Owners of private pools want floor, walls and waterline scrubbed and vacuumed without standing over the job. They need a corded robotic pool cleaner that one person can carry, drop in, lift out and empty. It works in chlorinated water, with sand and leaves, and dries in full sun between runs. Dealers replace its worn parts with ordinary hand tools.

It plugs into an existing poolside supply, which is outside this project. The product sits in the middle of the market: cost counts, but a leak or a short life costs more.

The maker is a pool-equipment firm with its own assembly hall and test tank. It works with suppliers of plastic and rubber parts, machined, cast, pressed and welded metal, extrusions, textiles, electronics, motors and standard hardware.

| Subject | Target or limit |
|---|---|
| Volume | 40,000 a year |
| Pool | up to 12 x 6 m, 4 m deep, water up to 30 °C |
| Position of supply | 3.5 m from the water, at the middle of a long side |
| Supply | 29 V DC, 180 W |
| Size ready for use, without cable | at most 500 long, 500 wide, 550 mm high |
| Dry mass, without supply | at most 12 kg |
| Travel | at least 12 m/min |
| Filtered flow, clean filter | at least 12 m³/h |
| Wet debris held | 1 kg |
| In the water | sinks unaided; climbs a vertical wall to the waterline |
| Sealing of electrical parts | IP68 |
| Lifting out, with water still inside | 200 N |
| Safety | an 8.6 mm child's-finger probe must not reach moving parts of the pump |
| Emptying | by hand, without tools and without turning the cleaner over |

## Design

**What the pool asks for**

The farthest corner of the floor needs √(6² + 6²) + 3.5 + 4 = 16 m of cable, so I take 18 m. At 4 m the water presses with 0.04 MPa. Lifting out sets the structural load: 10.5 kg dry weighs 103 N, and the rest of the 200 N is trapped water. On a wall, grip matters more than torque.

**1. One sealed box in the middle, a filter on each side**

The jet must leave through the centre of the top, or it tips the robot on a wall. An upright pump motor therefore stands in the middle, with the drive motor across the robot at one end of the same box and the board at the other. A bag underneath would mean turning the robot over. A single central filter would push the pump off centre. Two cartridges, each behind its own lid, lift straight out.

Each cartridge holds about 254 x 170 x 37 mm = 1.6 litres. The four panels have 4 x 245 x 160 mm = 0.16 m² of window before their ribs, so water crosses them at only about 0.02 m/s.

**2. The body is the suction room**

Water enters two floor slots, lifts a flap, crosses the panels outward and leaves through the grille. Hoses from each cartridge to the pump would take filter room and need parting at every emptying. Instead, the body's seams are kept tight. Each lid has an inner wall that suction bends against a chassis bulkhead, and a liner shuts each handle slot.

The price is leakage. About 1,200 mm² of seams and slits stand beside 2 x 112 x 20 = 4,480 mm² of inlet, so about a fifth of the flow bypasses clean filters. I estimate a third when they are half clogged.

The four-bladed impeller has a 52 mm pitch and should move about 17 m³/h at 2,800 rpm for 0.23 N m. The motor gives 0.25 N m.

**3. One drive motor, two toothed tracks**

Two brush rollers, 96 mm across and 344 mm apart, carry the robot. A track on each side joins them to a pulley 92 mm higher. The motor drives one pulley, and the rollers carry torque across to the other track.

A second gearmotor would allow steering. It would add 1.04 kg, leaving under 0.5 kg of the mass limit for the cable, plus another shaft seal, and would take the board's place. I give up steering: coverage depends on reversing, on the handle's setting and on how long the controller creeps at each wall.

- Speed: 58 rpm x 17/20 = 49 rpm at the rollers, or 14.9 m/min.
- Push: 3 N m x 20/17 / 0.048 m = 74 N before losses and brushing.
- Shaft: its tongue is 5.9 mm thick. At the 6 N m peak it sees 6,000 / (0.24 x 10 x 5.9²) = about 72 MPa of shear.

The tracks have no tensioner. Each is moulded 2 % short, which gives about 65 N. Rated pull is 3 N m / 29.1 mm = 103 N, and 65 N exceeds half of it, so neither run goes slack while new. TPU relaxes, though, and losing a fifth uses up that margin: the loss has to be measured in warm water and the ring moulded shorter to suit. At 6 N m a run does go slack, and the track may jump a tooth in a stall. The controller reverses, but its 3.2 A limit still allows those 6 N m; it must come down below 2 A.

**4. A faster brush under the belly**

The pulley's teeth also turn a side gear, whose finer row drives the underside brush at 58 x 17/28 x 38/12 = 112 rpm. That is over twice the rollers' 49 rpm, so it scrubs instead of rolling. It needs no motor or seal of its own.

**5. Sinking, standing up and holding a wall**

Two foam cores high in the handle lift about 7 N together and keep the robot upright. Four side floats and four steel plates trim it; the plates weigh 4 x 64 x 111 x 3 mm³ x 8 g/cm³ = 0.68 kg. I estimate 6.3 N of weight under water with the sponge rings soaked, but only 1.3 N while they are dry. The floating cable takes from both: at 1.5 kg it lifts 0.5 N a metre, or 2 N at 4 m. With dry rings the robot may hang above the floor until they soak, so the side floats must shrink once the cable is weighed. Each newton of weight gained so raises the friction coefficient needed on a wall by 0.13.

The jet presses with ρQ²/A = 1,000 x 0.00472² / 0.00292 = 7.6 N. Jet alone, climbing needs a friction coefficient of 0.83. Suction below helps, but sand in the filters adds weight. Whether the wet open-cell foam rings grip enough isn't shown; their friction on pool walls has to be measured.

The handle's pins slide 86 mm in their slots. Set at opposite ends, they put the handle 14.5° aslant, so the robot creeps along the waterline. On the opposite wall, which it climbs tail up, it creeps back, and equal times would keep it on the same strips. The tilt sensor tells the two walls apart, so the controller creeps longer on one and later longer on the other, to bring the strips to both ends of the pool. In air nothing holds the handle up, and it falls onto a lid.

**6. Lifting 200 N by the handle**

The hollow grip is about 35 mm deep. As a beam between the pins it carries 200 x 326/4 = 16 N m, which gives about 5 MPa. Each pin takes 100 N into the upper frame. Four screws through ears tie that frame to the chassis. With the pins at the ends of their slots, 43 mm from the middle, and the screws 29 mm from it, the nearer screw on each side takes up to 100 x 72/58 = 124 N. The snaps only locate the frame.

**7. Keeping water out and heat down**

The box has 3.5 mm walls, a gasket, 18 screws and two lip seals. Its 96 mm high side wall sees about ½ x 0.04 x (96/3.5)² = 15 MPa at 4 m.

The motors draw 24 V x (3.8 + 1.6) A = 130 W and deliver 91 W, so 39 W stays inside. Over 0.118 m² of wall, at 10 W/m²K for the air inside, that is 33 K, plus about 5 K through the plastic. In 30 °C water the box comes close to the 70 °C at which the controller rests the motors. Their own surface is only about 0.05 m², so by the same rule their cases run some 75 K hotter than that air. They need a path to the water, such as a stainless plate through the box's roof. An aluminium box with the motors bolted to it would cool better, but it costs more and chlorinated water attacks it.

**8. Materials and processes at 40,000 a year**

This volume pays for moulds, and equal ends and sides let one mould serve both lids, covers or guards.

- ASA for the sunlit skin; ABS for chassis, cartridge frames and roller tubes. The chassis and upper frame need a slide on each side. The lid leaves its mould 30° above the horizontal, so its inner wall and ribs lie along the pull.
- Glass-filled polypropylene for the box, impeller and filter frames; the frames are moulded over their mesh.
- Acetal for toothed wheels, HDPE for bushes, polycarbonate for the clear covers.
- TPU tracks moulded as round rings; TPE mats moulded flat.
- Rubber flaps and gasket pressed; ballast blanked; brush core and sponge rings sawn from tube; the steel drive hexagon sawn, turned and slotted.

Bought: both motors, seals, polymer ball bearings, screws, socket, cable, connectors and bend relief.

**Wires**

No wire crosses a moving joint. The 13 mm floating cable enters through a bend relief and drops to a sealed plug. Inside, the three board connectors are of different series, so none can be swapped.

**Order of assembly**

1. Fit motors, seals, board and desiccant; close the box; fit the impeller.
2. Fit drain flaps, ballast and underside brush to the chassis, then the motor unit.
3. Build the cartridges and slide them in.
4. Set liners and lock springs in place. Build locks and handle onto the loose upper frame, then screw it down.
5. Plug in the cable; fit lids, guards and impeller cover.
6. Push a bush up into each centre fork, lift in the rollers and slide on their end bushes.
7. Fit the drive hexagon, pulley bushes, gears, pulleys, guide wheels, tracks and side floats, then clear covers and side covers. Test in a tank.

**Service**

- Owner: unlatch a lid, lift the cartridge, lift the clips' ends off the panels and rinse.
- Dealer: four screws free a side cover and the clear cover under it, giving access to track, pulley and roller bushes. Wear in a roller's centre fork would reach the chassis, so a U-shaped bush lines it. Its seat is 28 mm wide for a 24 mm neck, which with 0.25 mm of play a side leaves 1.75 mm of HDPE to wear. Being open below, the U can't grip by its sides alone, so a tenon on its top, 8 x 2.4 mm, is pressed into a socket in the fork. With both tracks and the end bushes off, the roller drops out and this bush pulls out downward.

**Check against the brief**

| Target | Verdict |
|---|---|
| 40,000 a year | moulds suit it; cost not costed, which must come before moulds are ordered |
| Whole pool, unattended | to be tested; it can't steer |
| Reach | met: 18 m against 16 m |
| Supply | met: 130 W with both motors at rated load, plus about 10 W lost in the cable, of 180 W |
| Size | met: 440 long, about 443 wide over the handle (about 460 with it aslant), 483 mm high, within 500 x 500 x 550 mm |
| Mass | open: 10.5 kg, estimated, without the cable; as that floats, its 18 m x 133 mm² weigh at most 2.4 kg, but only 1.5 kg is left |
| Travel | met at rated motor speed: 14.9 m/min against 12 |
| Filtered flow | about 13.6 m³/h estimated; to be tested |
| Debris | 0.5 kg in each cartridge; to be tested |
| Sinking and climbing | to be tested, first with dry rings |
| IP68, 4 m | to be tested; ordinary lip seals are meant for about 0.03 MPa, so both shafts need pressure-rated ones |
| 30 °C water | open: as drawn, motor cases near 140 °C by the sum; to be tested with a heat path |
| Chlorine, sand, sun | not shown; chlorine attacks acetal, so gears and wheels need a soak and wear test, or PBT instead |
| 200 N lift | to be tested as a whole |
| Finger probe | met: largest grille opening about 7.5 mm; slots round the throat under 5 mm; the probe is 8.6 mm |
| Emptying | met: latch, lid and cartridge work by hand from above, once the handle is swung onto the other lid |

**To do next**

None of these answers is in the model that follows yet; all hold up its release.

1. Run the robot alone in a 12 x 6 m pool, and set the controller's creeping times there. If strips or the end walls, which it meets side-on, stay dirty, the choice of a single drive motor must be reopened.
2. Weigh the cable. Above 1.5 kg, find a lighter one or ask the buyer whether the 12 kg include it.
3. Settle the motors' cooling, shaft seals, side floats, acetal parts, track tension and the drive's current limit.

design.py (build123d, millimetres) builds the pieces and their assembly, and ends with product, the parts list, where each made piece names the folder of its shop programs. Its other words: bodies: what moves as one, the first standing still; joins: how the copies of a body hold; joints: a tree, each at 0 in the pose drawn; after: joints that move first; holds_by: the pair that keeps a setting, or hand, or load; lifts_off: kept on by its weight, or free to be pulled out; stops: copies that meet at the end of a range; couples: gears, screws, belts and cables; rolls: how it runs on the floor; springs: their two ends; cables: drawn only; order: each copy with the way it comes from, and how far; show: about six seconds of the product at work; comes_out: pulls right out; along: threaded on before the wire is fixed; limbs: a latch, tab or flap that bends as part of its piece; yearly: how many are made in a year; spec: the ratings, loads, sizes and flows of such a product; turn: leaves its place by turning; drives: what moves each axis; tools: tool points with their payload. Part 1 of 4:

FILE: design.py
"""X is the way it travels, Y runs across toward the cable side, Z is up."""

import math
from functools import cache

from build123d import *


# ---- mouldings
DRAFT = 0.7  # degrees
SHUT_OFF = 3.5  # degrees, where the halves of a mould shut on each other
COVE, SKIN_COVE, ROOT = 1.5, 1.2, 0.8  # inside radii between walls, between skins, and at the roots of ribs and bosses
WALL = 3
SKIN = 2.5  # covers and lids
SEAM = 0.3  # gap between covers
SHUT = 0.15  # gap where two mouldings close the pump's suction room
PLAY = 0.25  # a side, on moulded running fits
GRIP = 0.03  # a side, on push fits; a shoulder, bead or key backs each of them
BEAD = 0.35  # height of a snap ring

# ---- thread-forming screws: diameter, pilot hole, clearance hole, boss
SCREW, PILOT, CLEAR, BOSS = 3.9, 3.1, 4.4, 8.4
SMALL_SCREW, SMALL_PILOT, SMALL_CLEAR, SMALL_BOSS = 2.9, 2.3, 3.3, 6.4
WELL = 8.6  # counterbore for a pan head

# ---- axes
STANCE = 4  # it stands on its brushes and rings; all heights are taken from this far above the floor
ROLLER_X, ROLLER_Z = 172, 44
PULLEY_Z = 136
GUIDE_X, GUIDE_Z = 67.5, 125
HINGE_X, HINGE_Z = 147, 95
PIVOT_X, PIVOT_Z = 43, 217  # the handle's pins at the front ends of their slots
LID_SWING, LATCH_SWING = 30, 5
LOCK_TRAVEL = 6.5

# ---- track and its wheels
TRACK_Y, TRACK_W = 170, 24  # inner edge, width
TRACK_PITCH, TRACK_TEETH = 10.75, 92
BAND, TOOTH_H, LUG_H = 3, 2.8, 6
TRACK_STRETCH = 0.02  # on its wheels: 65 N in TPU of 90 Shore A, over half the rated pull, so that neither run goes slack
PULLEY_TEETH, WHEEL_TEETH = 17, 20
PULLEY_R = PULLEY_TEETH * TRACK_PITCH / math.tau  # to the middle of the band
WHEEL_R = WHEEL_TEETH * TRACK_PITCH / math.tau
GUIDE_R, GUIDE_W = 26.5, 21
FLANGE = 2
FLANGE_Y = TRACK_Y + TRACK_W + 0.5
PULLEY_HUB, ADAPTER_AF = 24, 16
HUB_BUSH, HUB_BUSH_Y = 28, (157.8, 168)  # outside diameter; inner end and seat of the flange
PULLEY_BEARING = (20, 32, 7)  # ISO 15 size 6804
GUIDE_BEARING = (35, 47, 7)  # ISO 15 size 6807
GUIDE_SEAT_Y, POST_BORE = 181, 30.6
RACE = 2.5  # depth of a bearing's ring

# ---- underside brush and its gears
GEAR_MODULE, GEAR_TEETH = 3, 28
FINE_MODULE, FINE_TEETH, PINION_TEETH, FINE_SHIFT = 1.5, 38, 12, 0.3
GEAR_Z = PULLEY_Z - GEAR_MODULE * (PULLEY_TEETH + GEAR_TEETH) / 2
BRUSH_Z = GEAR_Z - FINE_MODULE * (FINE_TEETH + PINION_TEETH) / 2
FINE_Y, FINE_W = 162, 20
GEAR_POST, GEAR_END_Y, GEAR_SPOKES, WASHER_R = 22, 192, 9, 20
GEAR_GATE_R = WASHER_R + 3
GEAR_WEB_Y = FINE_Y + FINE_W + 1.2 + ROOT  # its shroud clears the pinion by more than their end play
BRUSH_HALF, BRUSH_CORE, CORE_WALL, BRUSH_JOURNAL = 130, 16, 2, 15
BRUSH_ROWS, BRUSH_BLADES = 6, 8
BLOCK_SCREW = (21, 139)

# ---- rollers
TUBE_R, TUBE_IN, TUBE_OUT = 27, 7.5, 190
COLLAR_R, COLLAR_W = 37, 10
NECK, STUB, STUB_END = 24, 16, 206
BUSH, BUSH_Y, BUSH_FLANGE = 20.5, 196.9, 1.8  # outside diameter, inner end, thickness of the flange
FORK_BUSH = 28  # width, at its top, of the bush in the chassis' fork
FLOOD_HOLES, FLOOD_D, FLOOD_R = 8, 7, 21.5
KEYS, KEY_W, KEY_L, CLICK = 4, 3, 12, 0.45
MAT_R, MAT_ROWS, FIN = ROLLER_Z + STANCE, 14, 1.5
MAT_IN, MAT_OUT = 8, 159
MAT_LAP, MAT_FLAP = 9, 1.4  # degrees each side of the studs; thickness
RING_Y, RING_W, RING_R = 101, 28, 27.7
BLADES = [(9, 37), (40, 67), (70, 100.5), (129.5, 158.5)]
FINS, STUDS = [17, 32, 45, 60, 74, 88, 98, 131, 146], [24, 38.5, 67, 93, 153]

# ---- chassis
FLOOR_Z, TUB_X, TUB_Y, TUB_TOP = 14, 122, 159.5, 186
SHELF_Z, SHELF_X = 85, 142
BULKHEAD_X, BULKHEAD_T, SEAL_Y, SEAL_Z = 123.5, 4.2, 166, 75.85
BULKHEAD_TOP = 156
CHANNEL_X, CHANNEL_Z = 37, 67
AIR_HOLES = (-110, 0, 110)
RAIL_Z = 15.2
RIGGER_X, RIGGER_Y, RIGGER_Z = 129, 197, 70
BAY_X = 88  # middle of each filter bay
INLET_Y, INLET_W = (10, 128), 20
DRAIN_Y, DRAIN_D = -85, 62
HOOK_Y, HOOK_W, HOOK_T, BAR = 64.5, 15, 3.8, 4.4
STOP_X, FORK_TOP = 189.5, 90.5  # where an open lid lies on its guard, and the guard on the fork
GUARD_SCREW_X, GUARD_SCREW_Y = 132, (-120, -30, 30, 120)
SNAP_X, SNAP_Z, SNAP_W = 18, 190, 5
TIE_X, TIE_Z, TIE_W, TIE_Y = 29, 156, 15, 165.2  # screws from the upper frame to the chassis, the width and face of their ears
SPRING_X, SPRING_Y, SPRING_Z, COMB_Z = 33, 159.5, 181, 202
SPRING_D, SPRING_WIRE, SPRING_FREE = 5.4, 0.6, 25
SIDE_SCREW = (133, 48)
SIDE_BOSS_Y, POST_BOSS_Y, WELL_FLOOR = 204.9, 180, 1.7
FLOAT_X, FLOAT_Z, FLOAT_T = (49, 95), (18.6, 69), 36
BALLAST_X, BALLAST_Y, BALLAST_L, BALLAST_H, BALLAST_T = 40.6, -92, 111, 64, 3
BALLAST_Z = FLOOR_Z + WALL + 0.7  # on two ledges, clear of the cove

# ---- body: the arch in the middle, its crown across, and the flank, which is turned about a line at FLANK_Z
ARCH = [(0, 266), (45, 265), (80, 260), (112, 247), (150, 213), (175, 179), (192, 145), (206, 100), (214, 40)]
CROWN, CROWN_Y = (11, 8.5), 133  # fall in x at the lip and in z at the top, so far from the middle
FLANK_Z = 20
FLANK = [(60, 170), (120, 168.6), (160, 166.8), (180, 164), (199, 158), (219, 147), (240, 132.5), (262, 112)]
CREASE = 5
TROUGH = [(20, 270), (31, 260.5), (42, 255.5), (60, 254.6), (87, 252), (112, 243.5), (140, 221), (174, 187)]
TROUGH_Y = (43, 58)
DECK_X = 44
LID_EDGE = [(DECK_X, 290), (DECK_X, 251, 3), (56, 246, 9), (61, 174, 9), (93, 169, 30), (138, 116, 5), (131, 95, 14), (139, 84, 2)]
LIP_TOP, LIP_LOW, LIP = [(137, 118), (192, 146)], [(143, 89.7), (196, 131.5)], 3.5
LID_PULL = 30  # degrees above the horizontal
APRON_Z, APRON_T, AIR_SLIT = BULKHEAD_TOP - 6, 0.9, 2.2  # at the free edge of a lid's inner wall
VENT_COLUMNS, VENT_ROWS, VENT_PITCH = 13, 4, (21.5, 13)
LID_RIB_Y = (VENT_PITCH[0] / 2, HOOK_Y - VENT_PITCH[0] / 2, HOOK_Y + VENT_PITCH[0] / 2)  # over a lid's stop, and each side of a hook
LID_RIB_T, LID_RIB_H, LID_RIB_SLOPE, LID_RIB_ROOT = 0.9, 8, 35, 0.6  # thickness and height at the hinge, degrees from the lid's pull, root radius
LATCH_X, LATCH_Y, LATCH_Z = (56, 87), 30, 254.5
LATCH_SCREW = (108, 14, 231)
CATCH_X, CATCH_Z = 39, 247.5
COVER_Y = (-57, 58)
COVER_SCREW_Y, CABLE_Y, CABLE_D = -58, 63, 13
RELIEF_R, RELIEF_BEND, RELIEF_Z = 42, 62, 264.5
RELIEF_NECK, RELIEF_FLANGE = 18, 32
FRAME_GATE_X, GATE_SINK, COVER_GATE = 12.3, 0.5, (DECK_X - SEAM / 2, 30, 251.5)
TRAY_Z, THROAT_Z, THROAT_R, GUARD_BARS = 232, 208, 33, 34
GRILLE_R, GRILLE_RINGS, GRILLE_SPOKES, GRILLE_Z, GRILLE_LOW = 30.5, (17.5, 24.5), 8, 269, 259
BRACKET_X, BRACKET_Y, BRACKET_Z = 54.5, 165, 245
BUTTON_X, BUTTON_Y, BUTTON_Z = 17, 143.5, (236, 251)
PIN, PIN_HEAD, HEAD_L, STEP_Z = 14, 17, 6.5, 225.8
PIN_SQUARE = 8.4
LINER_X, LINER_Y, LINER_Z, LOCK_RIB_X = 55, 139.5, 159, 46
LOCK_Y, LINK_X = BRACKET_Y - WALL - 0.3, 5.7  # the comb's outer face; half the width of its link
LOBE_R = (49, 37.5)  # clear cover, round the pulley and round the guide wheels
CLEAR_Y, CLEAR_WALL, CLEAR_LOW = 199.5, 2, 92
WELL_SEAT_Y = POST_BOSS_Y + CLEAR_WALL
EAR_Y, SIDE_Y, SIDE_LEAN = 204, 210.5, 2.2
SIDE_BASE = [(205, 17, 13), (213.5, 74, 28), (100, 89, 150), (40, 92, 16), (36.5, 172.5, 36)]
SIDE_FACE = [(188, 24, 8), (197, 56, 13), (100, 63, 80), (27, 73, 42), (20, 153, 18)]
SIDE_EAR = [(25, 80), (81, 80), (86, 153, 17), (25, 118)]
SIDE_SLOTS = (37, 110)
GUARD_Y, GUARD_T = 162, 2.2

# ---- filter cartridges
CASE_Y, CASE_Z, CASE_X = 130, (24, 200), (23, 14)  # half length, bottom and top, half thickness there
CASE_LEAN = math.degrees(math.atan2(CASE_X[0] - CASE_X[1], CASE_Z[1] - CASE_Z[0]))
PANEL_T, PANEL_RIM, MESH_T = 4, 7, 0.5
CASE_FLOOR, PANEL_FOOT = 27.5, 25.9  # a panel stands on a ledge, against the floor's edge
PANEL_H, PANEL_RIB = 174, (7, 11)  # height; depth of its rim at the foot and at the top
TAB, FOOT_TAB_W, FOOT_TABS = (0.8, 3.1), 16, (24, 92)  # a tab's two faces, from the panel's seat
SIDE_HOOKS, SIDE_HOOK, HOOK_REACH = {1: (48, 112, 170), -1: (66, 128, 186)}, (3, 11), 5.5  # heights at each end; top of a hook's root and of its lip
KEY_Z = 44
MESH_SIZE = (2 * CASE_Y - PANEL_RIM, PANEL_H - PANEL_RIM + 1)
CLIP_Y, CLIP_W, CLIP_T, CLIP_STRETCH = 70, 13, 2, 0.3
LUG_X, LUG_Z = 11.5, 214
HEEL_X, HEEL_Y = (96.2, 99), 5
STUD_X, STUD_Y = 17, (25, 69, 113)

# ---- motor unit
BOX_X, BOX_Y, BOX_Z, BOX_WALL = 45, 135, (88, 184), 3.5
BOX_FLANGE, BOX_PLATE, LID_PLATE = 11, 4, 6
BOX_DISH, DISH_IN = 75, 5  # the floor of the lid's dish, and how far its wall stands in
SCREW_LINE, SCREW_PITCH, END_SCREW_X = 6, 40, 30  # outside the wall
BOX_SCREWS = [(s * (BOX_X + SCREW_LINE), k * SCREW_PITCH) for s in (1, -1) for k in range(-3, 4)] + [(t * END_SCREW_X, s * (BOX_Y + SCREW_LINE)) for s in (1, -1) for t in (-1, 1)]
BOX_MOUNTS = [(x, y) for x in (-24, 24) for y in (-151, 151)]
GASKET, GROOVE = 3, (3.8, 2.3)
SEAT_Z = 169  # motors and board bear on bosses at this height
DRIVE_SCREWS = [(x, y) for x in (-33, 33) for y in (98, 121)]
PUMP_SCREWS = [(x, y) for x in (-30, 30) for y in (-28, 28)]
BOARD_Y, BOARD_SIZE, BOARD_T = -87, (72, 78), 1.6
BOARD_HOLES = [(x, y) for x in (-31, 31) for y in (-34, 34)]
BOARD_PLUGS = {"supply": (-20, -31), "pump": (0, -31), "drive": (19, -31)}
# three series, so that no lead fits another's header: JST VH, Molex Mini-Fit Jr and Molex Micro-Fit 3.0
PLUG_PINS = {"supply": (3.96, 1.7), "pump": (5.5, 1.4), "drive": (3, 1.02)}  # pitch and hole
PLUG_H = {"supply": 16.5, "pump": 22.7, "drive": 17.6}  # mated
PLUG_PEGS, BOARD_R = (9, 1.96, 1.27), 3  # the Micro-Fit's pegs: pitch, offset and hole; the board's corners
DECK_SCREWS, DECK_SEAT_Z = [(28, -42), (-28, 42)], 197
TURRET_Z, SOCKET = 200, 16
DRIVE_SHAFT, DRIVE_SEAL, DRIVE_SEAL_Y, TONGUE = 12, (12, 22, 7), 143, (148, 157, 6)  # ISO 6194 lip seals
SEAL_LEAD = 20  # degrees: the cone over which a seal's lip goes on
PUMP_SHAFT, PUMP_SEAL, PUMP_SEAL_Z = 8, (8, 19, 7), 192
IMPELLER_Z, IMPELLER_H, SHAFT_FLAT = 210, 20, 3
IMPELLER_BLADES, BLADE_H, BLADE_TWIST = 4, 10, 69  # 52 of pitch: about 17 m3/h at 2800 rpm for 0.23 N m
BLADE_ROOT, BLADE_TIP = 2.6, 7  # measured round the axis; about 1.8 square to the blade
SHAFT_END = IMPELLER_Z + IMPELLER_H - WALL
PUMP_PILOT, DRIVE_PILOT = 26, 17  # they centre the motors on their seals
ADAPTER_L = 38

# ---- handle, from its pins: sections are (x, height)
LEG_Y, LEG_SPLAY, LEG_X = 194, 3, 18.5
POD_Y = 72
POD = [(LEG_X, 178), (80, 233, 20), (55, 258, 2)]
POD_LIP = 47.5
BUOY = [(17, 187, 8), (68.5, 236, 15), (30, 262, 60)]
BUOY_SEAM = 181
DIMPLE, COVER_DIMPLE, CAP_DIMPLE = 3, (POD_Y - 0.2, 241), (219.2, 226)  # one in each end of a float: diameter, and its floor's y and height
BUOY_BORE = [(12, 198, 6), (56, 240, 5)]
GRIP_SECTION = [(14, 178, 6), (23, 213, 11)]
SHELL_H, SHELL_STEP = (9.5, 14), (54, 68)
LEG_SCREW, LEG_SEAT_Y = 165, 195
HUB_Y, HEAD_Y = BRACKET_Y + 3.5, BRACKET_Y - 3.5  # the pins' heads guide the handle; its hubs stand off, so that it can be set aslant

# ======================================================================== sketches and features


def tan(degrees):
    return math.tan(math.radians(degrees))


def polar(r, degrees):
    return r * math.cos(math.radians(degrees)), r * math.sin(math.radians(degrees))


def point(axis, u, v, h):
    """A sketch point (u, v) at h along the axis. "leg" sketches lean with the handle's legs."""
    if axis == "leg":
        rise, out = polar(v, LEG_SPLAY)
        return Vector(u, h + out, rise)
    return Vector({"x": (h, u, v), "y": (u, h, v), "z": (u, v, h)}[axis])


def rect(u0, u1, v0, v1, r=0):
    return [(u0, v0, r), (u1, v0, r), (u1, v1, r), (u0, v1, r)]


def mirrored(half):
    """An outline from its right half, given from the bottom up."""
    return [*half, *((-c[0], *c[1:]) for c in reversed(half))]


def rounded(corners, inset):
    """Runs of points (two a line, three an arc) round corners (u, v, radius), moved inward by inset."""
    spots = [complex(c[0], c[1]) for c in corners]
    hand = math.copysign(1, sum((a.conjugate() * b).imag for a, b in zip(spots, spots[1:] + spots[:1])))
    bends = []
    for k, (spot, corner) in enumerate(zip(spots, corners)):
        a, b = spot - spots[k - 1], spots[(k + 1) % len(spots)] - spot
        a, b = a / abs(a), b / abs(b)
        turn = math.atan2((b / a).imag, (b / a).real)
        normal = 1j * (a + b) / abs(a + b)
        spot += hand * normal * inset / math.cos(turn / 2)
        if len(corner) > 2 and corner[2]:
            r = math.copysign(max(corner[2] - inset * math.copysign(1, hand * turn), 0.3), turn)
            reach = r * math.tan(turn / 2)
            bends.append([spot - a * reach, spot + normal * r * (1 / math.cos(turn / 2) - 1), spot + b * reach])
        else:
            bends.append([spot])
    runs = []
    for bend, after in zip(bends, bends[1:] + bends[:1]):
        runs += [bend] * (len(bend) > 1) + [[bend[-1], after[0]]]
    return [[(p.real, p.imag) for p in run] for run in runs]


def sketch(axis, shape, h, inset=0):
    """A closed wire at h. shape: a list of corners, or a function that gives the runs for an inset."""
    edges = []
    for run in shape(inset) if callable(shape) else rounded(shape, inset):
        spots = [point(axis, u, v, h) for u, v in run]
        edges.append(Edge.make_line(*spots) if len(run) == 2 else Edge.make_three_point_arc(*spots) if len(run) == 3 else Edge.make_spline(spots))
    return Wire(edges)


def stepped(axis, shape, *levels):
    """The shape extruded through levels (h, inset)."""
    return Solid.make_loft([sketch(axis, shape, h, inset) for h, inset in levels], ruled=True)


def pad(axis, shape, h0, h1, draft=DRAFT, inset=0):
    """The shape extruded from h0 to h1, narrowing by the draft."""
    if not draft:
        return Solid.extrude(Face(sketch(axis, shape, h0, inset)), point(axis, 0, 0, h1 - h0))
    return stepped(axis, shape, (h0, inset), (h1, inset + abs(h1 - h0) * tan(draft)))


def turned(profile, axis="z", u=0, v=0):
    """The profile (radius, h, corner radius) revolved about the axis through (u, v)."""
    face = Face(sketch("y", profile, 0))
    return Solid.revolve(face, 360, Axis.Z).moved(Location(Plane(point(axis, u, v, 0), z_dir=point(axis, 0, 0, 1))))


def peg(axis, u, v, d, h0, h1, draft=DRAFT):
    """A round boss or hole of diameter d at h0, narrowing to h1."""
    plane = Plane(point(axis, u, v, h0), z_dir=point(axis, 0, 0, h1 - h0))
    length = abs(h1 - h0)
    return Solid.make_cone(d / 2, d / 2 - length * tan(draft), length, plane) if draft else Solid.make_cylinder(d / 2, length, plane)


def pilot(axis, u, v, mouth, end, d=PILOT):
    """A cored pilot hole with a lead-in and draft."""
    way = math.copysign(0.5, end - mouth)
    return turned([(0, mouth), (d / 2 + 0.5, mouth), (d / 2, mouth + way), (d / 2 - abs(end - mouth) * tan(0.55), end), (0, end)], axis, u, v)


def box(x0, x1, y0, y1, z0, z1):
    return Solid.make_box(x1 - x0, y1 - y0, z1 - z0, Plane((x0, y0, z0)))


def sides(*solids):
    """On the left and on the right."""
    return [s for solid in solids for s in (solid, solid.mirror(Plane.XZ))]


def ends(*solids):
    """At the front and at the rear."""
    return [s for solid in solids for s in (solid, solid.mirror(Plane.YZ))]


def around(count, *solids, start=0):
    """A polar pattern about Z."""
    return [solid.rotate(Axis.Z, start + k * 360 / count) for solid in solids for k in range(count)]


def cut(solids):
    add(solids, mode=Mode.SUBTRACT)


def eased(solid, axis, radius):
    """The solid with the edges of its farthest face along the axis rounded."""
    return solid.fillet(radius, solid.faces().filter_by(GeomType.PLANE).sort_by(axis)[-1].edges())


def corners(part, where=lambda spot: True, inside=True, old=()):
    """The sharp inside (or outside) edges of a part whose middles lie where asked, less the old ones."""
    met = {}
    for face in part.faces():
        for edge in face.edges():
            if edge not in old and edge.length > 0.01 and where(edge @ 0.5):
                met.setdefault(edge, []).append(face)
    found = []
    for edge, faces in met.items():
        bend = faces[0].normal_at(edge @ 0.5).cross(faces[-1].normal_at(edge @ 0.5)).dot(edge % 0.5)
        found += [edge] * (bend < -0.5 if inside else bend > 0.5)
    return found


def softened(room, radius, where=lambda spot: True):
    """A room with its edges rounded, so that the walls round it meet in a cove."""
    return room.solid().fillet(radius, corners(room, where, inside=False))


def coved(part, radius, where=lambda spot: True):
    """A feature on a patch of its wall, with its root rounded."""
    return part.solid().fillet(radius, corners(part, where))


def rooted(builder, solids, radius, where=lambda spot: True):
    """Adds walls, ribs or bosses, and rounds the inside corners at their roots."""
    before = set(builder.edges())
    add(solids)
    fillet(corners(builder.part, where, old=before), radius)


def cogs(count, flank):
    """A toothed outline. flank: three (radius, half thickness) from root to tip. A tooth lies on +u."""

    def runs(inset):
        side = [(r - inset, math.degrees((half - 1.1 * inset) / (r - inset))) for r, half in flank]
        (root, foot), tip, out = side[0], side[-1], []
        for k in range(count):
            at, pitch = k * 360 / count, 360 / count
            out += [[polar(r, at - a) for r, a in side], [polar(tip[0], at + a) for a in (-tip[1], 0, tip[1])],
                    [polar(r, at + a) for r, a in reversed(side)], [polar(root, at + a) for a in (foot, pitch / 2, pitch - foot)]]
        return out

    return runs


def involute(module, count, root, tip, shift=0):
    """Involute teeth of 20 degrees, with 0.15 module of backlash in a pair."""
    pitch, base = module * count / 2, module * count / 2 * math.cos(math.radians(20))

    def unwound(r):
        angle = math.acos(min(base / r, 1))
        return math.tan(angle) - angle

    half = module * (math.pi / 4 + shift * tan(20) - 0.04) / pitch + unwound(pitch)
    return cogs(count, [(r, r * (half - unwound(r))) for r in (root, (root + tip) / 2, tip)])


def square(side, r=1.5):
    return rect(-side / 2, side / 2, -side / 2, side / 2, r)


def hexagon(across_flats, r=0.5):
    return [(*polar(across_flats / math.sqrt(3), 60 * k), r) for k in range(6)]


def wrapped(circles, inset=0):
    """A band laid anticlockwise round circles (u, v, radius; negative where it bends the other way): each arc's start and sweep."""
    headings = []
    for (u0, v0, r0), (u1, v1, r1) in zip(circles, circles[1:] + circles[:1]):
        headings.append(math.degrees(math.atan2(v1 - v0, u1 - u0) - math.asin((r1 - r0) / math.hypot(u1 - u0, v1 - v0))))
    return [(u, v, r - inset, headings[k - 1], (headings[k] - headings[k - 1]) % 360 - 360 * (r < 0)) for k, (u, v, r) in enumerate(circles)]


def on_arc(arc, share):
    u, v, r, heading, sweep = arc
    du, dv = polar(r, heading + share * sweep - 90)
    return u + du, v + dv


def band(circles):
    def runs(inset):
        arcs = wrapped(circles, inset)
        return [run for a, b in zip(arcs, arcs[1:] + arcs[:1]) for run in ([on_arc(a, s) for s in (0, 0.5, 1)], [on_arc(a, 1), on_arc(b, 0)])]

    return runs


# ======================================================================== the body's outer shapes


def shifted(points, inset):
    """A curve that runs left to right, moved down along its normals."""
    out = []
    for k, (u, v) in enumerate(points):
        (u0, v0), (u1, v1) = points[max(k - 1, 0)], points[min(k + 1, len(points) - 1)]
        length = math.hypot(u1 - u0, v1 - v0)
        out.append((u + inset * (v1 - v0) / length, v - inset * (u1 - u0) / length))
    return out


@cache
def dome(inset=0, flank_inset=None):
    """The body's dome: a crowned arch between two turned flanks, with a rounded crease."""
    flank_inset = inset if flank_inset is None else flank_inset
    arch = shifted([(-x, z) for x, z in ARCH[:0:-1]] + ARCH, inset)
    sections = []
    for y in (-175, 0, 175):
        long, high = (1 - fall / full * (y / CROWN_Y) ** 2 for fall, full in zip(CROWN, (LIP_TOP[1][0], ARCH[0][1] - FLANK_Z)))
        spots = [Vector(x * long, y, FLANK_Z + (z - FLANK_Z) * high) for x, z in arch]
        sections.append(Wire([Edge.make_spline(spots), Edge.make_line(spots[-1], spots[0])]))
    flank = [Vector(0, y, FLANK_Z - r) for r, y in shifted(FLANK, flank_inset)]
    other = [Vector(0, -p.Y, p.Z) for p in flank]
    hub = [Vector(0, p.Y, FLANK_Z) for p in (other[0], flank[0])]
    rim = Wire([Edge.make_spline(flank), Edge.make_line(flank[-1], other[-1]), Edge.make_spline(other[::-1]),
                Edge.make_line(other[0], hub[0]), Edge.make_line(*hub), Edge.make_line(hub[1], flank[0])])
    shape = (Solid.make_loft(sections) & Solid.revolve(Face(rim), 360, Axis((0, 0, FLANK_Z), (0, 1, 0))) & box(-250, 250, -200, 200, 76, 300)).solid()
    return shape.fillet(CREASE - inset, [e for e in shape.edges() if e.bounding_box().max.Z > 200])


@cache
def trough(inset=0):
    """The finger trough that runs from the deck down a lid."""
    sections = []
    for y, rise in ((-TROUGH_Y[1], 12), (-TROUGH_Y[0], 0), (TROUGH_Y[0], 0), (TROUGH_Y[1], 12)):
        floor = shifted(TROUGH, inset - rise)
        top = [(floor[-1][0] + 20, 300), (floor[0][0], 300)]
        sections.append(sketch("y", lambda _: [floor, [floor[-1], top[0]], top, [top[1], floor[0]]], y + math.copysign(inset * 0.35, y)))
    return Solid.make_loft(sections, ruled=True)


def below(line, drop=0):
    """All that lies under a sloping line (x, z), lowered by drop."""
    (x0, z0), (x1, z1) = line
    return pad("y", [(x, z0 + (x - x0) * (z1 - z0) / (x1 - x0) - drop) for x in (105, 240)] + [(240, 30), (105, 30)], -190, 190, 0)


def lid_zone(gap):
    return pad("y", [*LID_EDGE, (250, LID_EDGE[-1][1]), (250, LID_EDGE[0][1])], -190, 190, 0, gap)


@cache
def lid_room(wall):
    lip = dome(wall - LIP, wall - 1.5) & below(LIP_TOP, wall + 3.5)
    (x0, z0), (x1, z1) = LIP_LOW
    return (dome(wall) - trough(wall) + lip - below(LIP_LOW, -wall * math.hypot(x1 - x0, z1 - z0) / (x1 - x0))).solid()


def latch_plane():
    """The seat of a latch's foot; its normal is the way the lid leaves its mould."""
    out, up = polar(1, LID_PULL)
    return Plane((LATCH_SCREW[0], 0, LATCH_SCREW[2]), x_dir=(0, 1, 0), z_dir=(out, 0, up))


def vent_plane():
    """On the lid's underside, at the hinge; its normal is square to the way the lid leaves its mould."""
    out, up = polar(1, LID_PULL - 90)
    return Plane((HINGE_X, 0, HINGE_Z), x_dir=(0, 1, 0), z_dir=(out, 0, up))


def apron_plane():
    """At the free edge of a lid's inner wall, before the bulkhead's outer face; its normal is the way the lid leaves its mould."""
    out, up = polar(1, LID_PULL)
    face = BULKHEAD_X + BULKHEAD_T / 2 - (APRON_Z - SHELF_Z - 1) * tan(0.5)
    return Plane((face + SHUT + up * APRON_T / 2, 0, APRON_Z), x_dir=(0, 1, 0), z_dir=(out, 0, up))


def hinge_way(low, high):
    """The notch behind a lid's hinge bar; it widens toward the body."""
    plan = [(x, TUB_Y + 2.5 + (HINGE_X - x) * tan(SHUT_OFF)) for x in (110, HINGE_X)]
    return pad("z", [*plan, *[(x, -y) for x, y in plan[::-1]]], low, high, 0)


def make_lid():
    with BuildPart() as lid:
        add(dome())
        cut(softened(trough(), SKIN_COVE, lambda p: abs(abs(p.Y) - TROUGH_Y[0]) < 0.1 and p.Z < 265 and p.X > DECK_X))
        lip = (dome(-LIP, -1.5) & below(LIP_TOP)).solid()
        ledge = max(lip.faces().filter_by(GeomType.PLANE), key=lambda f: f.normal_at().Z)
        rooted(lid, lip.chamfer(4.5, None, [e for e in ledge.edges() if e.geom_type != GeomType.LINE]), SKIN_COVE, lambda p: p.X > 130)
        cut(below(LIP_LOW))
        cut(softened(lid_room(SKIN), SKIN_COVE, lambda p: (p.X > LIP_TOP[0][0] and LIP_LOW[0][1] < p.Z < LIP_TOP[1][1]) or (p.Z > 200 and abs(p.Y) < 70)))
        add(lid_zone(SEAM / 2), mode=Mode.INTERSECT)
        # the underside ends in the hinge bar
        cut(hinge_way(80, HINGE_Z + 4))
        add(peg("y", HINGE_X, HINGE_Z, BAR, -TUB_Y - 2, TUB_Y + 2, 0))
        add(vent_plane().location * pad("x", [(0, 0), (14, -1.5), (14, -BAR / 2 - 0.25), (0, -BAR / 2)], -TUB_Y - 2, TUB_Y + 2, 0))
        vents, flat = [], BAR / math.sqrt(8)
        for row in range(VENT_ROWS):
            short = 2 * (row == VENT_ROWS - 1)  # the lip curves back toward the sides
            for column in range(short, VENT_COLUMNS - short):
                y, up = (column - (VENT_COLUMNS - 1) / 2) * VENT_PITCH[0], 6.5 + row * VENT_PITCH[1]
                hook = row == 0 and abs(y) == HOOK_Y
                vents.append(pad("z", rect(y - 9, y + 9, flat if hook else up, up + 9.5, 2), 4 - up * 0.17, -8 - up * 0.17, 0))
                if hook:  # two flats on the bar, inside its circle
                    vents.append(box(y - 9, y + 9, -BAR, 4, -BAR, -flat))
        slope = math.degrees(math.atan2(LIP_LOW[1][1] - LIP_LOW[0][1], LIP_LOW[1][0] - LIP_LOW[0][0])) - LID_PULL
        under = lambda up: 0.9 - up * tan(slope)  # floor of the grooves that part the vents' frames
        for y in [(column + 1 - VENT_COLUMNS / 2) * VENT_PITCH[0] for column in range(VENT_COLUMNS - 1)]:
            top = 3 + (VENT_ROWS - (abs(y) > 4 * VENT_PITCH[0])) * VENT_PITCH[1]
            vents.append(pad("x", [(15, under(15)), (top, under(top)), (top, under(top) + 2), (15, under(15) + 2)], y - 0.6, y + 0.6, 0))
        cut([vent_plane().location * vent for vent in vents])
        cut(pad("z", rect(LATCH_X[0] - 1, LATCH_X[1] + SEAM, -LATCH_Y - SEAM, LATCH_Y + SEAM, 7), 244, 262, 0))
        # inner wall over the vents: the suction presses its edge on the bulkhead, and a slit lets the air out from under it
        apron = apron_plane().location * pad("z", rect(AIR_SLIT / 2, 170, -APRON_T / 2, APRON_T / 2), 0, 80, -0.5)
        rooted(lid, sides((apron & dome(SKIN / 2)).solid()), ROOT, lambda p: abs(p.Y) > AIR_SLIT and p.Z > APRON_Z + APRON_T)
        # ribs between the vents carry the open lid's load from its hooks and its stop into the skin; air passes over them to the slit
        web = pad("x", [(0, 0), (80, 0), (80, -LID_RIB_H - 80 * tan(LID_RIB_SLOPE)), (0, -LID_RIB_H)], 0, TUB_Y, 0)
        ribs = [vent_plane().location * (web & pad("y", rect(y - LID_RIB_T / 2, y + LID_RIB_T / 2, -80, 0), 0, 80, -0.5)) for y in LID_RIB_Y]
        rooted(lid, sides(*[(rib & lid_room(SKIN / 2)).solid() for rib in ribs]), LID_RIB_ROOT, lambda p: HINGE_X + 10 < p.X < LIP_TOP[1][0] - 6)
        seat = latch_plane().location
        for y in (-LATCH_SCREW[1], LATCH_SCREW[1]):  # bosses for the latch
            rooted(lid, (seat * peg("z", y, 0, SMALL_BOSS, 0, 20, -DRAFT)) & (dome(SKIN / 2) - trough(SKIN / 2)), ROOT)
            cut(seat * pilot("z", y, 0, 0, 9.5, SMALL_PILOT))
    return lid.part


def latch_profile():
    """The latch's upper and lower faces, from the barb to the foot."""
    down, forward = polar(1, LID_PULL)
    (x, _, z), (back, front) = LATCH_SCREW, LATCH_X
    head, toe = (x - 7 * forward, z + 7 * down), (x + 5 * forward, z - 5 * down)
    upper = [(CATCH_X - 4.5, CATCH_Z + 0.5), (CATCH_X - 2, CATCH_Z + 2.5), (CATCH_X - 0.4, CATCH_Z + 2.5), (CATCH_X - 0.3, CATCH_Z - 0.4), (back - 0.4, CATCH_Z - 0.4),
             (back, LATCH_Z - 1.5), (front, LATCH_Z - 3.5), (front + 0.5, 243), head, toe]
    lower = [(toe[0] - 2.5 * down, toe[1] - 2.5 * forward), (head[0] - 2.5 * down, head[1] - 2.5 * forward), (front - 2.1, 241.3), (front - 2.7, LATCH_Z - 4),
             (back + 3, LATCH_Z - 2.5), (back + 2.9, CATCH_Z - 3.4), (CATCH_X - 4.4, CATCH_Z - 3.4)]
    return upper, lower


def make_lid_latch():
    """A push button on a leaf; its barb catches behind a wedge under the impeller cover."""
    with BuildPart() as latch:
        add(pad("z", rect(*LATCH_X, -LATCH_Y, LATCH_Y, 6.6), LATCH_Z - 6, LATCH_Z + 1, 0))
        top = [(50, LATCH_Z + 0.1), (72, LATCH_Z - 0.3), (92, LATCH_Z - 2.8)]
        add(pad("y", [top[0], (*top[1], 100), top[2], *[(x, z - 2.8, r) for (x, z), r in zip(top[::-1], (0, 100, 0))]], -40, 40, 0), mode=Mode.INTERSECT)
        upper, lower = latch_profile()  # barb, arm and leaf
        add(pad("y", upper + lower, -20, 20, 0) & pad("z", rect(20, 120, -19.5, 19.5), 260, 220, DRAFT))
        dish = rect(LATCH_X[0] - 6, LATCH_X[1] - 7, 7 - LATCH_Y, LATCH_Y - 7, 3)
        cut(Pos(LATCH_X[0], 0, LATCH_Z) * Rot(0, 2.5, 0) * Pos(-LATCH_X[0], 0, 0) * stepped("z", dish, (-1, 0), (0.5, -4.5)))
        add(pad("z", rect(*HEEL_X, -HEEL_Y, HEEL_Y), 238.3, LUG_Z + 0.5, 0.55))  # heel that keeps the cartridge on its inlet against the suction
        cut(peg("z", 0, 0, 2 * THROAT_R + 8.5, 240, 252, 1))
        cut([latch_plane().location * pad("z", rect(y - SMALL_CLEAR / 2, y + SMALL_CLEAR / 2, -9, SMALL_CLEAR / 2, 1.6), -4, 1, 0) for y in (-LATCH_SCREW[1], LATCH_SCREW[1])])
    return latch.part


def lobes(inset=0):
    """The three-lobed outline of a clear cover, open toward the track below."""
    big, small = LOBE_R
    apart, way = math.hypot(GUIDE_X, GUIDE_Z - PULLEY_Z), math.degrees(math.atan2(GUIDE_Z - PULLEY_Z, GUIDE_X))
    notch = polar(big + 4.1, way + math.degrees(math.acos(((big + 4.1) ** 2 + apart**2 - (small + 4.1) ** 2) / (2 * (big + 4.1) * apart))))
    right = [(GUIDE_X + small - 14, 50, 14), (GUIDE_X, GUIDE_Z, small), (notch[0], PULLEY_Z + notch[1], -4)]
    outline = band([*right, (0, PULLEY_Z, big), *[(-u, v, r) for u, v, r in reversed(right)]])
    return lambda more: outline(inset + more)


@cache
def bracket(inset=0):
    """The block that carries a handle slot, with the housing of its button; inside, its wall steps back behind the ribbed pockets."""
    front = BRACKET_Y - inset
    foot = (BRACKET_X, 168) if inset else (BRACKET_X, 180, 12)
    block = pad("y", mirrored([foot, (BRACKET_X, BRACKET_Z, 12)]), front, 120, -1, inset)
    housing = pad("y", rect(-BUTTON_X - 7, BUTTON_X + 7, 230, BUTTON_Z[1] - 0.5, 3), front - 6, 120, -3, inset)
    if inset:
        step = STEP_Z + SKIN - inset
        block &= pad("x", [(100, 170), (front, 170), (front - 0.6, step), (front - 6, step), (front - 6.4, 260), (100, 260)], -60, 60, 0)
        block &= pad("z", rect(-BRACKET_X + inset, BRACKET_X - inset, 90, 200), 240, 170, -0.6, 0.1) + pad("z", rect(-BRACKET_X + inset, BRACKET_X - inset, 90, 200), 240, 260, 0.6, 0.1)
        housing &= pad("z", rect(-BUTTON_X - 7 + inset, BUTTON_X + 7 - inset, 90, front - 6.1), 230, 260, 1)
    return (block + housing).solid()


@cache
def tray(inset=0):
    """The sunk middle of the deck, under the impeller cover."""
    room = pad("z", rect(-70, 70, COVER_Y[0], COVER_Y[1]), 275, TRAY_Z + SKIN - inset, SHUT_OFF, -inset - 0.9)
    return softened(room, SKIN_COVE + inset, lambda p: p.Z < TRAY_Z + SKIN + 1 and abs(p.X) < 1)


@cache
def frame_room(wall):
    return softened(dome(wall).fuse(*sides(bracket(wall))) - tray(wall), SKIN_COVE, lambda p: abs(p.Y) < 70 and p.Z > 255)


def cable_way(grow=0):
    """The room under the bend relief, through the tray's floor and wall."""
    half = RELIEF_FLANGE / 2
    return pad("z", [(-half, CABLE_Y - half), (half, CABLE_Y - half), (half, CABLE_Y + 14, 13), (-half, CABLE_Y + 14, 13)], RELIEF_Z - 3.1 + grow, TRAY_Z - 1, -SHUT_OFF, -grow)


def ear_seat(z):
    """The inner face of the upper frame's ears, which runs on from a bracket's wall."""
    return TIE_Y - SKIN - 0.1 - (z - TIE_Z) * tan(0.55)


def make_upper_frame():
    with BuildPart() as frame:
        add(dome())
        add(sides(bracket()))
        cut(tray())
        cut(frame_room(SKIN))
        cut(ends(box(131, 250, -190, 190, 70, 90)))
        for zone in around(2, lid_zone(-SEAM / 2)):
            cut(zone)
        cut(pad("y", lobes(2.5), -190, 190, 0))
        # ears behind the tracks, screwed to the chassis: they carry the robot when it hangs on its handle
        low, high = TIE_Z - TIE_W / 2, SNAP_Z + 3
        ear = pad("x", [(ear_seat(low), low), (TIE_Y, low), (TIE_Y, high - 14), (TIE_Y - 1.2, high), (ear_seat(high), high)], 0, 50, 0)
        add(sides(*ends(ear & pad("y", rect(TIE_X - TIE_W / 2, TIE_X + TIE_W / 2, low + 0.1, 210, 6), 160, 170, 0))))
        cut(sides(*ends(peg("y", TIE_X, TIE_Z, CLEAR, 160, 170, 0))))
        # handle brackets: slot with its rim, ribbed pockets, the button's window, snap windows
        slot = rect(-PIVOT_X - PIN / 2, PIVOT_X + PIN / 2, PIVOT_Z - PIN / 2, PIVOT_Z + PIN / 2, PIN / 2 - 0.1)
        pockets = [pad("y", [(x, STEP_Z + SKIN), (x + 4.6, STEP_Z + SKIN), (x + 4.6, BRACKET_Z - 2.5 - drop), (x, BRACKET_Z - 2.5)], BRACKET_Y + 1, BRACKET_Y - 6, 1)
                   for x, drop in ((19.6, 0), (26, 0), (32.4, 0), (38.8, 0.3), (45.2, 4))]
        cut(sides(stepped("y", slot, (BRACKET_Y + 0.1, -PLAY - 2.8), (BRACKET_Y - 0.5, -PLAY - 2.4), (BRACKET_Y - 0.55, -PLAY - 0.7), (BRACKET_Y - 1.1, -PLAY - 0.1),
                          (BRACKET_Y - 11, -PLAY + 0.05)), *ends(*pockets)))
        cut(sides(pad("y", rect(-BUTTON_X - PLAY, BUTTON_X + PLAY, BUTTON_Z[0] - LOCK_TRAVEL - 0.3, 270), BUTTON_Y - PLAY, BRACKET_Y + 1, -DRAFT)))
        cut(sides(*ends(pad("y", rect(SNAP_X - SNAP_W / 2 - 0.4, SNAP_X + SNAP_W / 2 + 0.4, SNAP_Z + 0.02, SNAP_Z + 5.5), 161, 168, -1))))
        # throat round the impeller and wells down to the motor unit
        rooted(frame, peg("z", 0, 0, 2 * THROAT_R + 6.6, TRAY_Z + 1, THROAT_Z), SKIN_COVE)
        cut(turned([(0, THROAT_Z), (THROAT_R + 1.8, THROAT_Z), (THROAT_R + 0.4, THROAT_Z + 2), (THROAT_R, TRAY_Z + WALL), (0, TRAY_Z + WALL)]))
        add(around(GUARD_BARS, pad("z", rect(THROAT_R + 2, THROAT_R + 7, -1.25, 1.25), TRAY_Z + 1, BOX_Z[1] + 0.6, 0.55)))  # slots under 5 keep a child's finger out
        for x, y in DECK_SCREWS:
            rooted(frame, peg("z", x, y, WELL + 5.6, TRAY_Z + 1, DECK_SEAT_Z), ROOT)
            cut([peg("z", x, y, WELL, DECK_SEAT_Z + SKIN, TRAY_Z + WALL, -DRAFT), peg("z", x, y, CLEAR, DECK_SEAT_Z, DECK_SEAT_Z + SKIN, 0)])
        # pocket for the cover's tongue with its screw boss, and the cable's notch
        add((peg("z", 0, COVER_SCREW_Y, 27.8, 270, TRAY_Z) & dome(1)) - tray(1))
        cut(peg("z", 0, COVER_SCREW_Y, 22.8, 268, TRAY_Z + SKIN))
        add(peg("z", 0, COVER_SCREW_Y, BOSS, 247, TRAY_Z + 1, -DRAFT))
        cut(pilot("z", 0, COVER_SCREW_Y, 247, TRAY_Z + SKIN))
        cut(cable_way())
        # the bend relief clicks sideways into a keyhole under its flange; the impeller cover then closes the way out
        add(peg("z", 0, CABLE_Y, RELIEF_FLANGE - 1, RELIEF_Z - 3.1, RELIEF_Z, 0))
        mouth = RELIEF_NECK / 2 - 0.6
        cut([peg("z", 0, CABLE_Y, RELIEF_NECK + 0.2, 255, 270, 0), pad("z", mirrored([(mouth + 3, CABLE_Y - 17), (mouth, CABLE_Y - 7), (mouth, CABLE_Y)]), 255, 270, 0)])
        cut(peg("z", FRAME_GATE_X, CABLE_Y, 5, RELIEF_Z, RELIEF_Z - GATE_SINK, 10))  # sinks the sprue's vestige under the flange
    return frame.part


@cache
def cover_room(wall):
    return dome(wall).cut(*ends(trough(wall))).solid()


def make_impeller_cover():
    with BuildPart() as cover:
        add(cover_room(0))
        add(pad("z", rect(-DECK_X + SEAM / 2, DECK_X - SEAM / 2, COVER_Y[0] + 0.3, COVER_Y[1] - 0.3), 240, 275, 0) + peg("z", 0, COVER_SCREW_Y, 22, 240, 275, 0), mode=Mode.INTERSECT)
        cut(cover_room(SKIN))
        add(turned([(0, 256), (GRILLE_R + 5, 256), (GRILLE_R + 2.2, 267), (0, 267)]) & dome(0.1))  # rim of the grille, where the troughs run up to it
        # duct down to the throat
        add(peg("z", 0, 0, 2 * THROAT_R + 5.5, 268, TRAY_Z + SKIN) & cover_room(1))
        cut(turned([(0, TRAY_Z), (THROAT_R, TRAY_Z), (THROAT_R - 0.3, 256), (GRILLE_R, GRILLE_LOW), (GRILLE_R + 0.2, 275), (0, 275)]))
        # grille
        low = GRILLE_LOW
        add(peg("z", 0, 0, 16, low, GRILLE_Z + 1, 1))
        for r, top in zip(GRILLE_RINGS, (GRILLE_Z, GRILLE_Z - 1)):
            add(turned([(r - 1.1, low), (r + 1.1, low), (r + 0.9, top), (r - 0.9, top)]))
        add(around(GRILLE_SPOKES, pad("z", rect(7, GRILLE_RINGS[0], -1.1, 1.1), low, GRILLE_Z, 1.5)))
        add(around(GRILLE_SPOKES, pad("z", rect(GRILLE_RINGS[0], GRILLE_RINGS[1], -1.1, 1.1), low, GRILLE_Z - 1, 1.5)))
        add([rib & cover_room(0.3) for rib in around(GRILLE_SPOKES, pad("z", rect(GRILLE_RINGS[1], GRILLE_R + 1.5, -1.1, 1.1), low, GRILLE_Z, 1.5))])
        cut(peg("z", 0, 0, 11, low, GRILLE_Z - 1.5, 1))
        # screw well, catches for the latches, notch for the cable
        add(peg("z", 0, COVER_SCREW_Y, WELL + 5.4, 263.5, 247))
        cut([peg("z", 0, COVER_SCREW_Y, WELL, 247 + SKIN, 270, -1), peg("z", 0, COVER_SCREW_Y, CLEAR, 247, 250, 0)])
        wedge = [(CATCH_X, CATCH_Z), (CATCH_X + 0.8, CATCH_Z), (DECK_X - 0.6, 252.5), (DECK_X - 0.6, 254), (CATCH_X - 0.1, 255)]
        add(ends(pad("y", wedge, -19, 19, 0) & pad("z", rect(20, 60, -18.8, 18.8), 258, 245, 2)))
        cut(peg("z", 0, CABLE_Y, RELIEF_FLANGE + 2 * SHUT, 255, 270, 0))
        x, y, z = COVER_GATE  # a tab takes the gate, below the lid's edge
        add(pad("x", [(y - 4, z - 1), (y + 4, z - 1), (y + 4.3, z + 2.5), (y - 4.3, z + 2.5)], x - 2, x, 0))
    return cover.part


def link_way(inset=0):
    """The sides of a lock's link, which spread toward the comb; LINK_X holds at the tips of the liner's guides."""
    return stepped("y", rect(-LINK_X, LINK_X, 190, 250), *[(y, inset - (y - BUTTON_Y - 6) * tan(SHUT_OFF)) for y in (BUTTON_Y, LOCK_Y)])

def make_handle_lock():
    """A comb behind the slot holds the pin's head in one of three places, square or aslant; the button lowers it."""
    front, bar, tooth = LOCK_Y, COMB_Z, PIVOT_Z - PIN_HEAD / 2 + LOCK_TRAVEL - 0.5
    gap, middle, end = PIN_HEAD / 2 + 0.4, PIN_HEAD / 2 + 0.9, PIVOT_X - PIN_HEAD / 2 - 2.6
    with BuildPart() as lock:
        comb = [(BRACKET_X - WALL - 0.5, bar, 1), (BRACKET_X - WALL - 0.5, PIVOT_Z - gap, 1), (end, PIVOT_Z - gap, 2), (end, tooth, 0.5), (middle, tooth, 0.5), (middle, PIVOT_Z - 9.5, 1.5)]
        add(stepped("y", mirrored(comb), (front - 4, 0.04), (SPRING_Y, 0), (front, 0.04)))
        add(ends(peg("z", SPRING_X, SPRING_Y, 3, bar + 1, bar - 4, 0)))
        add(ends(pad("y", rect(LOCK_RIB_X - 3, LOCK_RIB_X - PLAY, bar + 0.3, bar + 5.5), front - 3, front - 6.5, 0)))  # runs between two ribs of the liner
        link = [(BUTTON_Y + 1, PIVOT_Z - 12.6), (front - 3, PIVOT_Z - 12.8), (front - 3, PIVOT_Z - 9.4),
                (BUTTON_Y + 4, PIVOT_Z - 9.2), (BUTTON_Y + 4, BUTTON_Z[0] + 1), (BUTTON_Y + 1, BUTTON_Z[0] + 1)]
        add(pad("x", link, -8, 8, 0) & link_way())  # behind the pin
        button = [(BUTTON_Y, BUTTON_Z[0]), (BRACKET_Y - 1, BUTTON_Z[0] + 0.25, 1), (BRACKET_Y - 1, BUTTON_Z[1] - 7, 3), (BRACKET_Y - 9, BUTTON_Z[1] - 0.2, 3), (BUTTON_Y, BUTTON_Z[1])]
        add(pad("x", button, -20, 20, 0) & pad("y", rect(-BUTTON_X, BUTTON_X, 230, 260), BUTTON_Y, BRACKET_Y))
        add(pad("y", rect(-BUTTON_X - 3, BUTTON_X + 3, BUTTON_Z[1] - 6, BUTTON_Z[1] - 2.5), BUTTON_Y, BUTTON_Y + 3, 0))
        cut(pad("x", [(BUTTON_Y - 5, BUTTON_Z[0] - 0.06), *button[1:4], (BUTTON_Y - 5, BUTTON_Z[1] + 0.1)], -20, 20, 0, SKIN)
            & pad("y", rect(-BUTTON_X, BUTTON_X, 230, 260), BUTTON_Y - 1, BRACKET_Y, DRAFT, SKIN))
        cut([peg("y", (column - 2) * 5.5, BUTTON_Z[1] - 2 - 2.6 * row, 1.6, BRACKET_Y, BRACKET_Y - 7.9 + 3.06 * row, 0) for row in (0, 1) for column in range(5)])  # dimples
    return lock.part


def make_bracket_liner():
    """Shuts a handle slot and its button's window off from the pump's suction, guides the lock, and takes the screws of the upper frame's ears."""
    back, end, top = LINER_Y + SKIN, BRACKET_Y + 1, BUTTON_Z[1] + 5
    outline = rect(-LINER_X, LINER_X, LINER_Z, top, 4)
    with BuildPart() as liner:
        add(pad("y", outline, LINER_Y, end, 0.55))
        cut(softened(pad("y", rect(-LINER_X, LINER_X, LINER_Z, top + 10, 4), back, end, -0.55, SKIN), SKIN_COVE, lambda p: p.Y < back + 1))
        rooted(liner, ends(peg("y", TIE_X, TIE_Z, BOSS + 0.6, LINER_Y, end)), ROOT)
        guides = ((LINK_X + PLAY, BUTTON_Y + 6, BUTTON_Z[0] - LOCK_TRAVEL - 1), (LOCK_RIB_X - 0.1, LOCK_Y - 4.3, PIVOT_Z - 10))
        rooted(liner, ends(*[pad("y", rect(x, x + 1.8, COMB_Z - LOCK_TRAVEL - 3, high), back - 1, front, 0.55) for x, front, high in guides]), ROOT)
        add(frame_room(SKIN + SHUT), mode=Mode.INTERSECT)
        cut(pad("y", mirrored(TUB_EDGE), 150, 170, 0) - between_walls(WALL))  # it hangs on the chassis' wall
        cut(ends(pilot("y", TIE_X, TIE_Z, wall_y(TIE_Z) - WALL + 0.1, back)))
    return liner.part


def clear_body(inset=0):
    root = TRACK_Y - 1.4 - (inset > 0)
    return eased(pad("y", lobes(inset), root, CLEAR_Y - inset, 3), Axis.Y, 7 - inset)


def between_feet(inset=0):
    """All that lies between the outer faces of a clear cover's two ends."""
    root, foot = TRACK_Y - 1.4, GUIDE_X + LOBE_R[1] - inset
    return pad("z", mirrored([(foot - (y - root) * tan(3), y) for y in (root - 1, CLEAR_Y)]), 0, 110, 0)


def post_bore(y):
    """The radius of the tapered bore in a guide wheel's post."""
    return POST_BORE / 2 - (GUIDE_SEAT_Y + 8 - y) * tan(0.6)


def guide_cup(inset=0):
    floor, r = POST_BOSS_Y + inset, lambda y: post_bore(y) - PLAY - inset
    return turned([(0, floor), (r(floor), floor, 1), (r(CLEAR_Y), CLEAR_Y), (0, CLEAR_Y)], "y", GUIDE_X, GUIDE_Z)


def make_drive_cover():
    """Clear; it carries the pulley's bearing and holds the guide wheels. Two cups centre it in their posts, where the post screws clamp it."""
    inside, foot = CLEAR_Y - CLEAR_WALL, GUIDE_X + LOBE_R[1]
    with BuildPart() as cover:
        add(clear_body())
        add(pad("y", lobes(-1.2), TRACK_Y - 1.4, TRACK_Y + 0.1, 3))
        cut(clear_body(CLEAR_WALL))
        cut(pad("y", mirrored([(130, 20), (130, 101.5), (foot - 12, 101.5), (foot - 12, CLEAR_LOW)]), 160, FLANGE_Y + 1, 0))
        cut(box(-130, 130, 160, 210, 20, CLEAR_LOW))
        flare = pad("y", [(foot - 2.6, 101.45), (foot + 5, 100.3), (foot + 5, 102.8), (foot - 2.6, 104.5)], TRACK_Y - 1.4, CLEAR_Y - 6, 1.2)
        rooted(cover, ends((flare - between_feet(0.1)).solid()), ROOT, lambda p: p.Z > 103 and TRACK_Y + 5 < p.Y < CLEAR_Y - 12)
        bore, _, width = PULLEY_BEARING
        seat = FLANGE_Y + FLANGE
        relief = [(bore / 2 - 0.01, seat + 0.7, 0.6), (bore / 2 + 1.2, seat + 0.7, 0.6), (bore / 2 + 1.3, seat)]  # a round groove in the bearing's shoulder
        spigot = [(0, seat - width), (bore / 2 - 0.6, seat - width), (bore / 2 - 0.01, seat - width + 0.6), *relief, (bore / 2 + 2, seat), (bore / 2 + 2, inside + 1), (0, inside + 1)]
        rooted(cover, turned(spigot, "y", 0, PULLEY_Z), ROOT, lambda p: p.Y > seat + 0.5)
        cut(peg("y", 0, PULLEY_Z, bore - 4.5, CLEAR_Y, seat - width, 1))
        bore, _, width = GUIDE_BEARING
        ring = [(bore / 2 + 0.3, GUIDE_SEAT_Y + width + 0.1), (bore / 2 + 2.1, GUIDE_SEAT_Y + width + 0.1), (bore / 2 + 2.25, inside + 1), (bore / 2 + 0.15, inside + 1)]
        rooted(cover, ends(turned(ring, "y", GUIDE_X, GUIDE_Z), guide_cup()), ROOT)
        crush = [polar(post_bore(inside + 1) - 1 + GRIP, angle) for angle in (60, 120, 240, 300)]  # ribs that take up the cups' play
        add(ends(*[peg("y", GUIDE_X + u, GUIDE_Z + v, 2, inside + 1, POST_BOSS_Y + 1, 0.6) for u, v in crush]))
        cut(ends(guide_cup(CLEAR_WALL), peg("y", GUIDE_X, GUIDE_Z, CLEAR + 0.4, POST_BOSS_Y, WELL_SEAT_Y, 0)))
    return cover.part


def side_body(inset=0):
    """A side cover: a rim, a broad bevel and a face that leans in toward the top, with two ears."""
    rim, under = CLEAR_Y - (inset > 0), 0.85 * inset
    base = mirrored(SIDE_BASE)
    face = sketch("y", mirrored(SIDE_FACE), SIDE_Y - inset, inset * 0.3).rotate(Axis((0, SIDE_Y, SIDE_FACE[0][1]), (1, 0, 0)), SIDE_LEAN)
    wires = [sketch("y", base, rim, inset - 0.1), sketch("y", base, EAR_Y - 2.2 - under * 0.6, inset), sketch("y", base, EAR_Y - 0.6 - under, inset + 1.8 - under * 0.4), face]
    ear = stepped("y", SIDE_EAR, (rim, inset - 0.1), (EAR_Y - 1.8 - under * 0.6, inset), (EAR_Y - inset, inset + 2 - under))
    return Solid.make_loft(wires, ruled=True).fuse(*ends(ear)).solid()


def make_side_cover():
    with BuildPart() as cover:
        add(side_body())
        cut(side_body(SKIN))
        y, z = SIDE_Y - SKIN + 0.05, SIDE_FACE[0][1] + 0.7  # a cove inside the lower bevel, which takes the knocks
        add(pad("x", [(y, z + 4), (y, z, 3), (y - 3.4, z - 2.3), (y + 1, z - 0.8)], -180, 180, 0))
        face = lambda z: SIDE_Y - (z - SIDE_FACE[0][1]) * tan(SIDE_LEAN)
        for (x, z), seat, top in ((SIDE_SCREW, SIDE_BOSS_Y, face(SIDE_SCREW[1])), ((GUIDE_X, GUIDE_Z), WELL_SEAT_Y, EAR_Y)):
            rooted(cover, ends(peg("y", x, z, WELL + 2 * SKIN, top - 1, seat)), ROOT)
            floor = seat + WELL_FLOOR
            cut(ends(turned([(0, seat), (CLEAR / 2, seat), (CLEAR / 2, floor), (WELL / 2 - 0.2, floor), (WELL / 2, top - 0.8), (WELL / 2 + 1.8, top + 1), (0, top + 1)], "y", x, z)))
        # rings that hold the rollers' bushes in their seats, the gear's washer and the floats
        rings = [(s * ROLLER_X, ROLLER_Z, BUSH / 2 + 0.1, RIGGER_Y + WALL + 0.4 + BUSH_FLANGE) for s in (1, -1)] + [(0, GEAR_Z, GEAR_POST / 2 + PLAY, GEAR_END_Y + PLAY + SKIN + 0.1)]
        rings += [(s * sum(FLOAT_X) / 2, sum(FLOAT_Z) / 2, 9.8, wall_y(FLOAT_Z[1]) + FLOAT_T - 1.9) for s in (1, -1)]
        rooted(cover, [turned([(r + 0.5, mouth), (r + 1.8, mouth), (r + 1.95, face(z) - 1.6), (r - 0.15, face(z) - 1.6), (r, mouth + 0.5)], "y", x, z) for x, z, r, mouth in rings], ROOT)
        cut(ends(*[pad("y", rect(x - 6, x + 6, 20, 22), SIDE_Y, CLEAR_Y - 1, 1) for x in SIDE_SLOTS]))
    return cover.part


GUARD = [(126, SHELF_Z), (141, SHELF_Z, 3), (152, 91.8, 10), (171, 96.8, 40), (191, 92.6, 2), (194, 96.5)]  # its upper face
GUARD_UNDER = [(*spot, *corner[2:]) for spot, corner in zip(shifted([c[:2] for c in GUARD], GUARD_T), GUARD)]


def make_roller_guard():
    """Clear; its flange is screwed under the chassis' shelf and closes the lid's hinge."""
    with BuildPart() as guard:
        add(pad("y", GUARD + GUARD_UNDER[::-1], -GUARD_Y, GUARD_Y, 0))
        cheek = [(152, 90.6), (171, 95.8, 40), (191, 91.6), (192, 83), (172, 86.5, 35), (157, 83)]
        add(sides(pad("y", cheek, GUARD_Y - 3, GUARD_Y, 0) & pad("z", rect(140, 200, GUARD_Y - 2.2, GUARD_Y), 96, 80, 1)))
        low = HINGE_Z - BAR / 2 - PLAY
        seat = [(HINGE_X - 2, 86.5), (HINGE_X + 5, 90.8), (HINGE_X + 4.9, HINGE_Z + 1), (HINGE_X + BAR / 2 + PLAY, HINGE_Z + 1), (HINGE_X + BAR / 2 + PLAY - 0.05, low, 1.5), (HINGE_X - 1.9, low)]
        add(sides(*[pad("y", seat, y - 2, y + 2, 0) & pad("z", rect(140, 160, y - 1.3, y + 1.3), 80, 96, 1) for y in (HOOK_Y - 4.5, HOOK_Y + 4.5)]))
        stop = below(LIP_LOW).rotate(Axis((HINGE_X, 0, HINGE_Z), (0, 1, 0)), LID_SWING)
        add(pad("z", rect(STOP_X - 1.1, STOP_X + 1.1, -13, 13), FORK_TOP + 1.5, 105, 1) & stop)  # stops the lid, over the chassis' fork
        cut(box(120, 157, -3.5, 3.5, 70, 95))  # passes the chassis' fork, thickened round its bush's socket
        with Locations([(GUARD_SCREW_X, y, SHELF_Z) for y in GUARD_SCREW_Y]):
            Hole(CLEAR / 2, 3)
    return guard.part


# ======================================================================== handle, built about the middle of its pins


def past_seam(h=0):
    """All that lies more than h outside the seam of a leg."""
    return pad("leg", rect(-120, 120, -60, 300), LEG_Y + h, 260, 0)


def leg_profile():
    """A leg's inner half seen from the front, with its gusset."""
    under = POD[0][1]
    return [(LEG_Y - 14.5, -40), (240, -40), (240, under + 14), (94, under + 14), (94, under + 2), (106, under - 2), (LEG_Y - 5.5, under - 2, 34)]
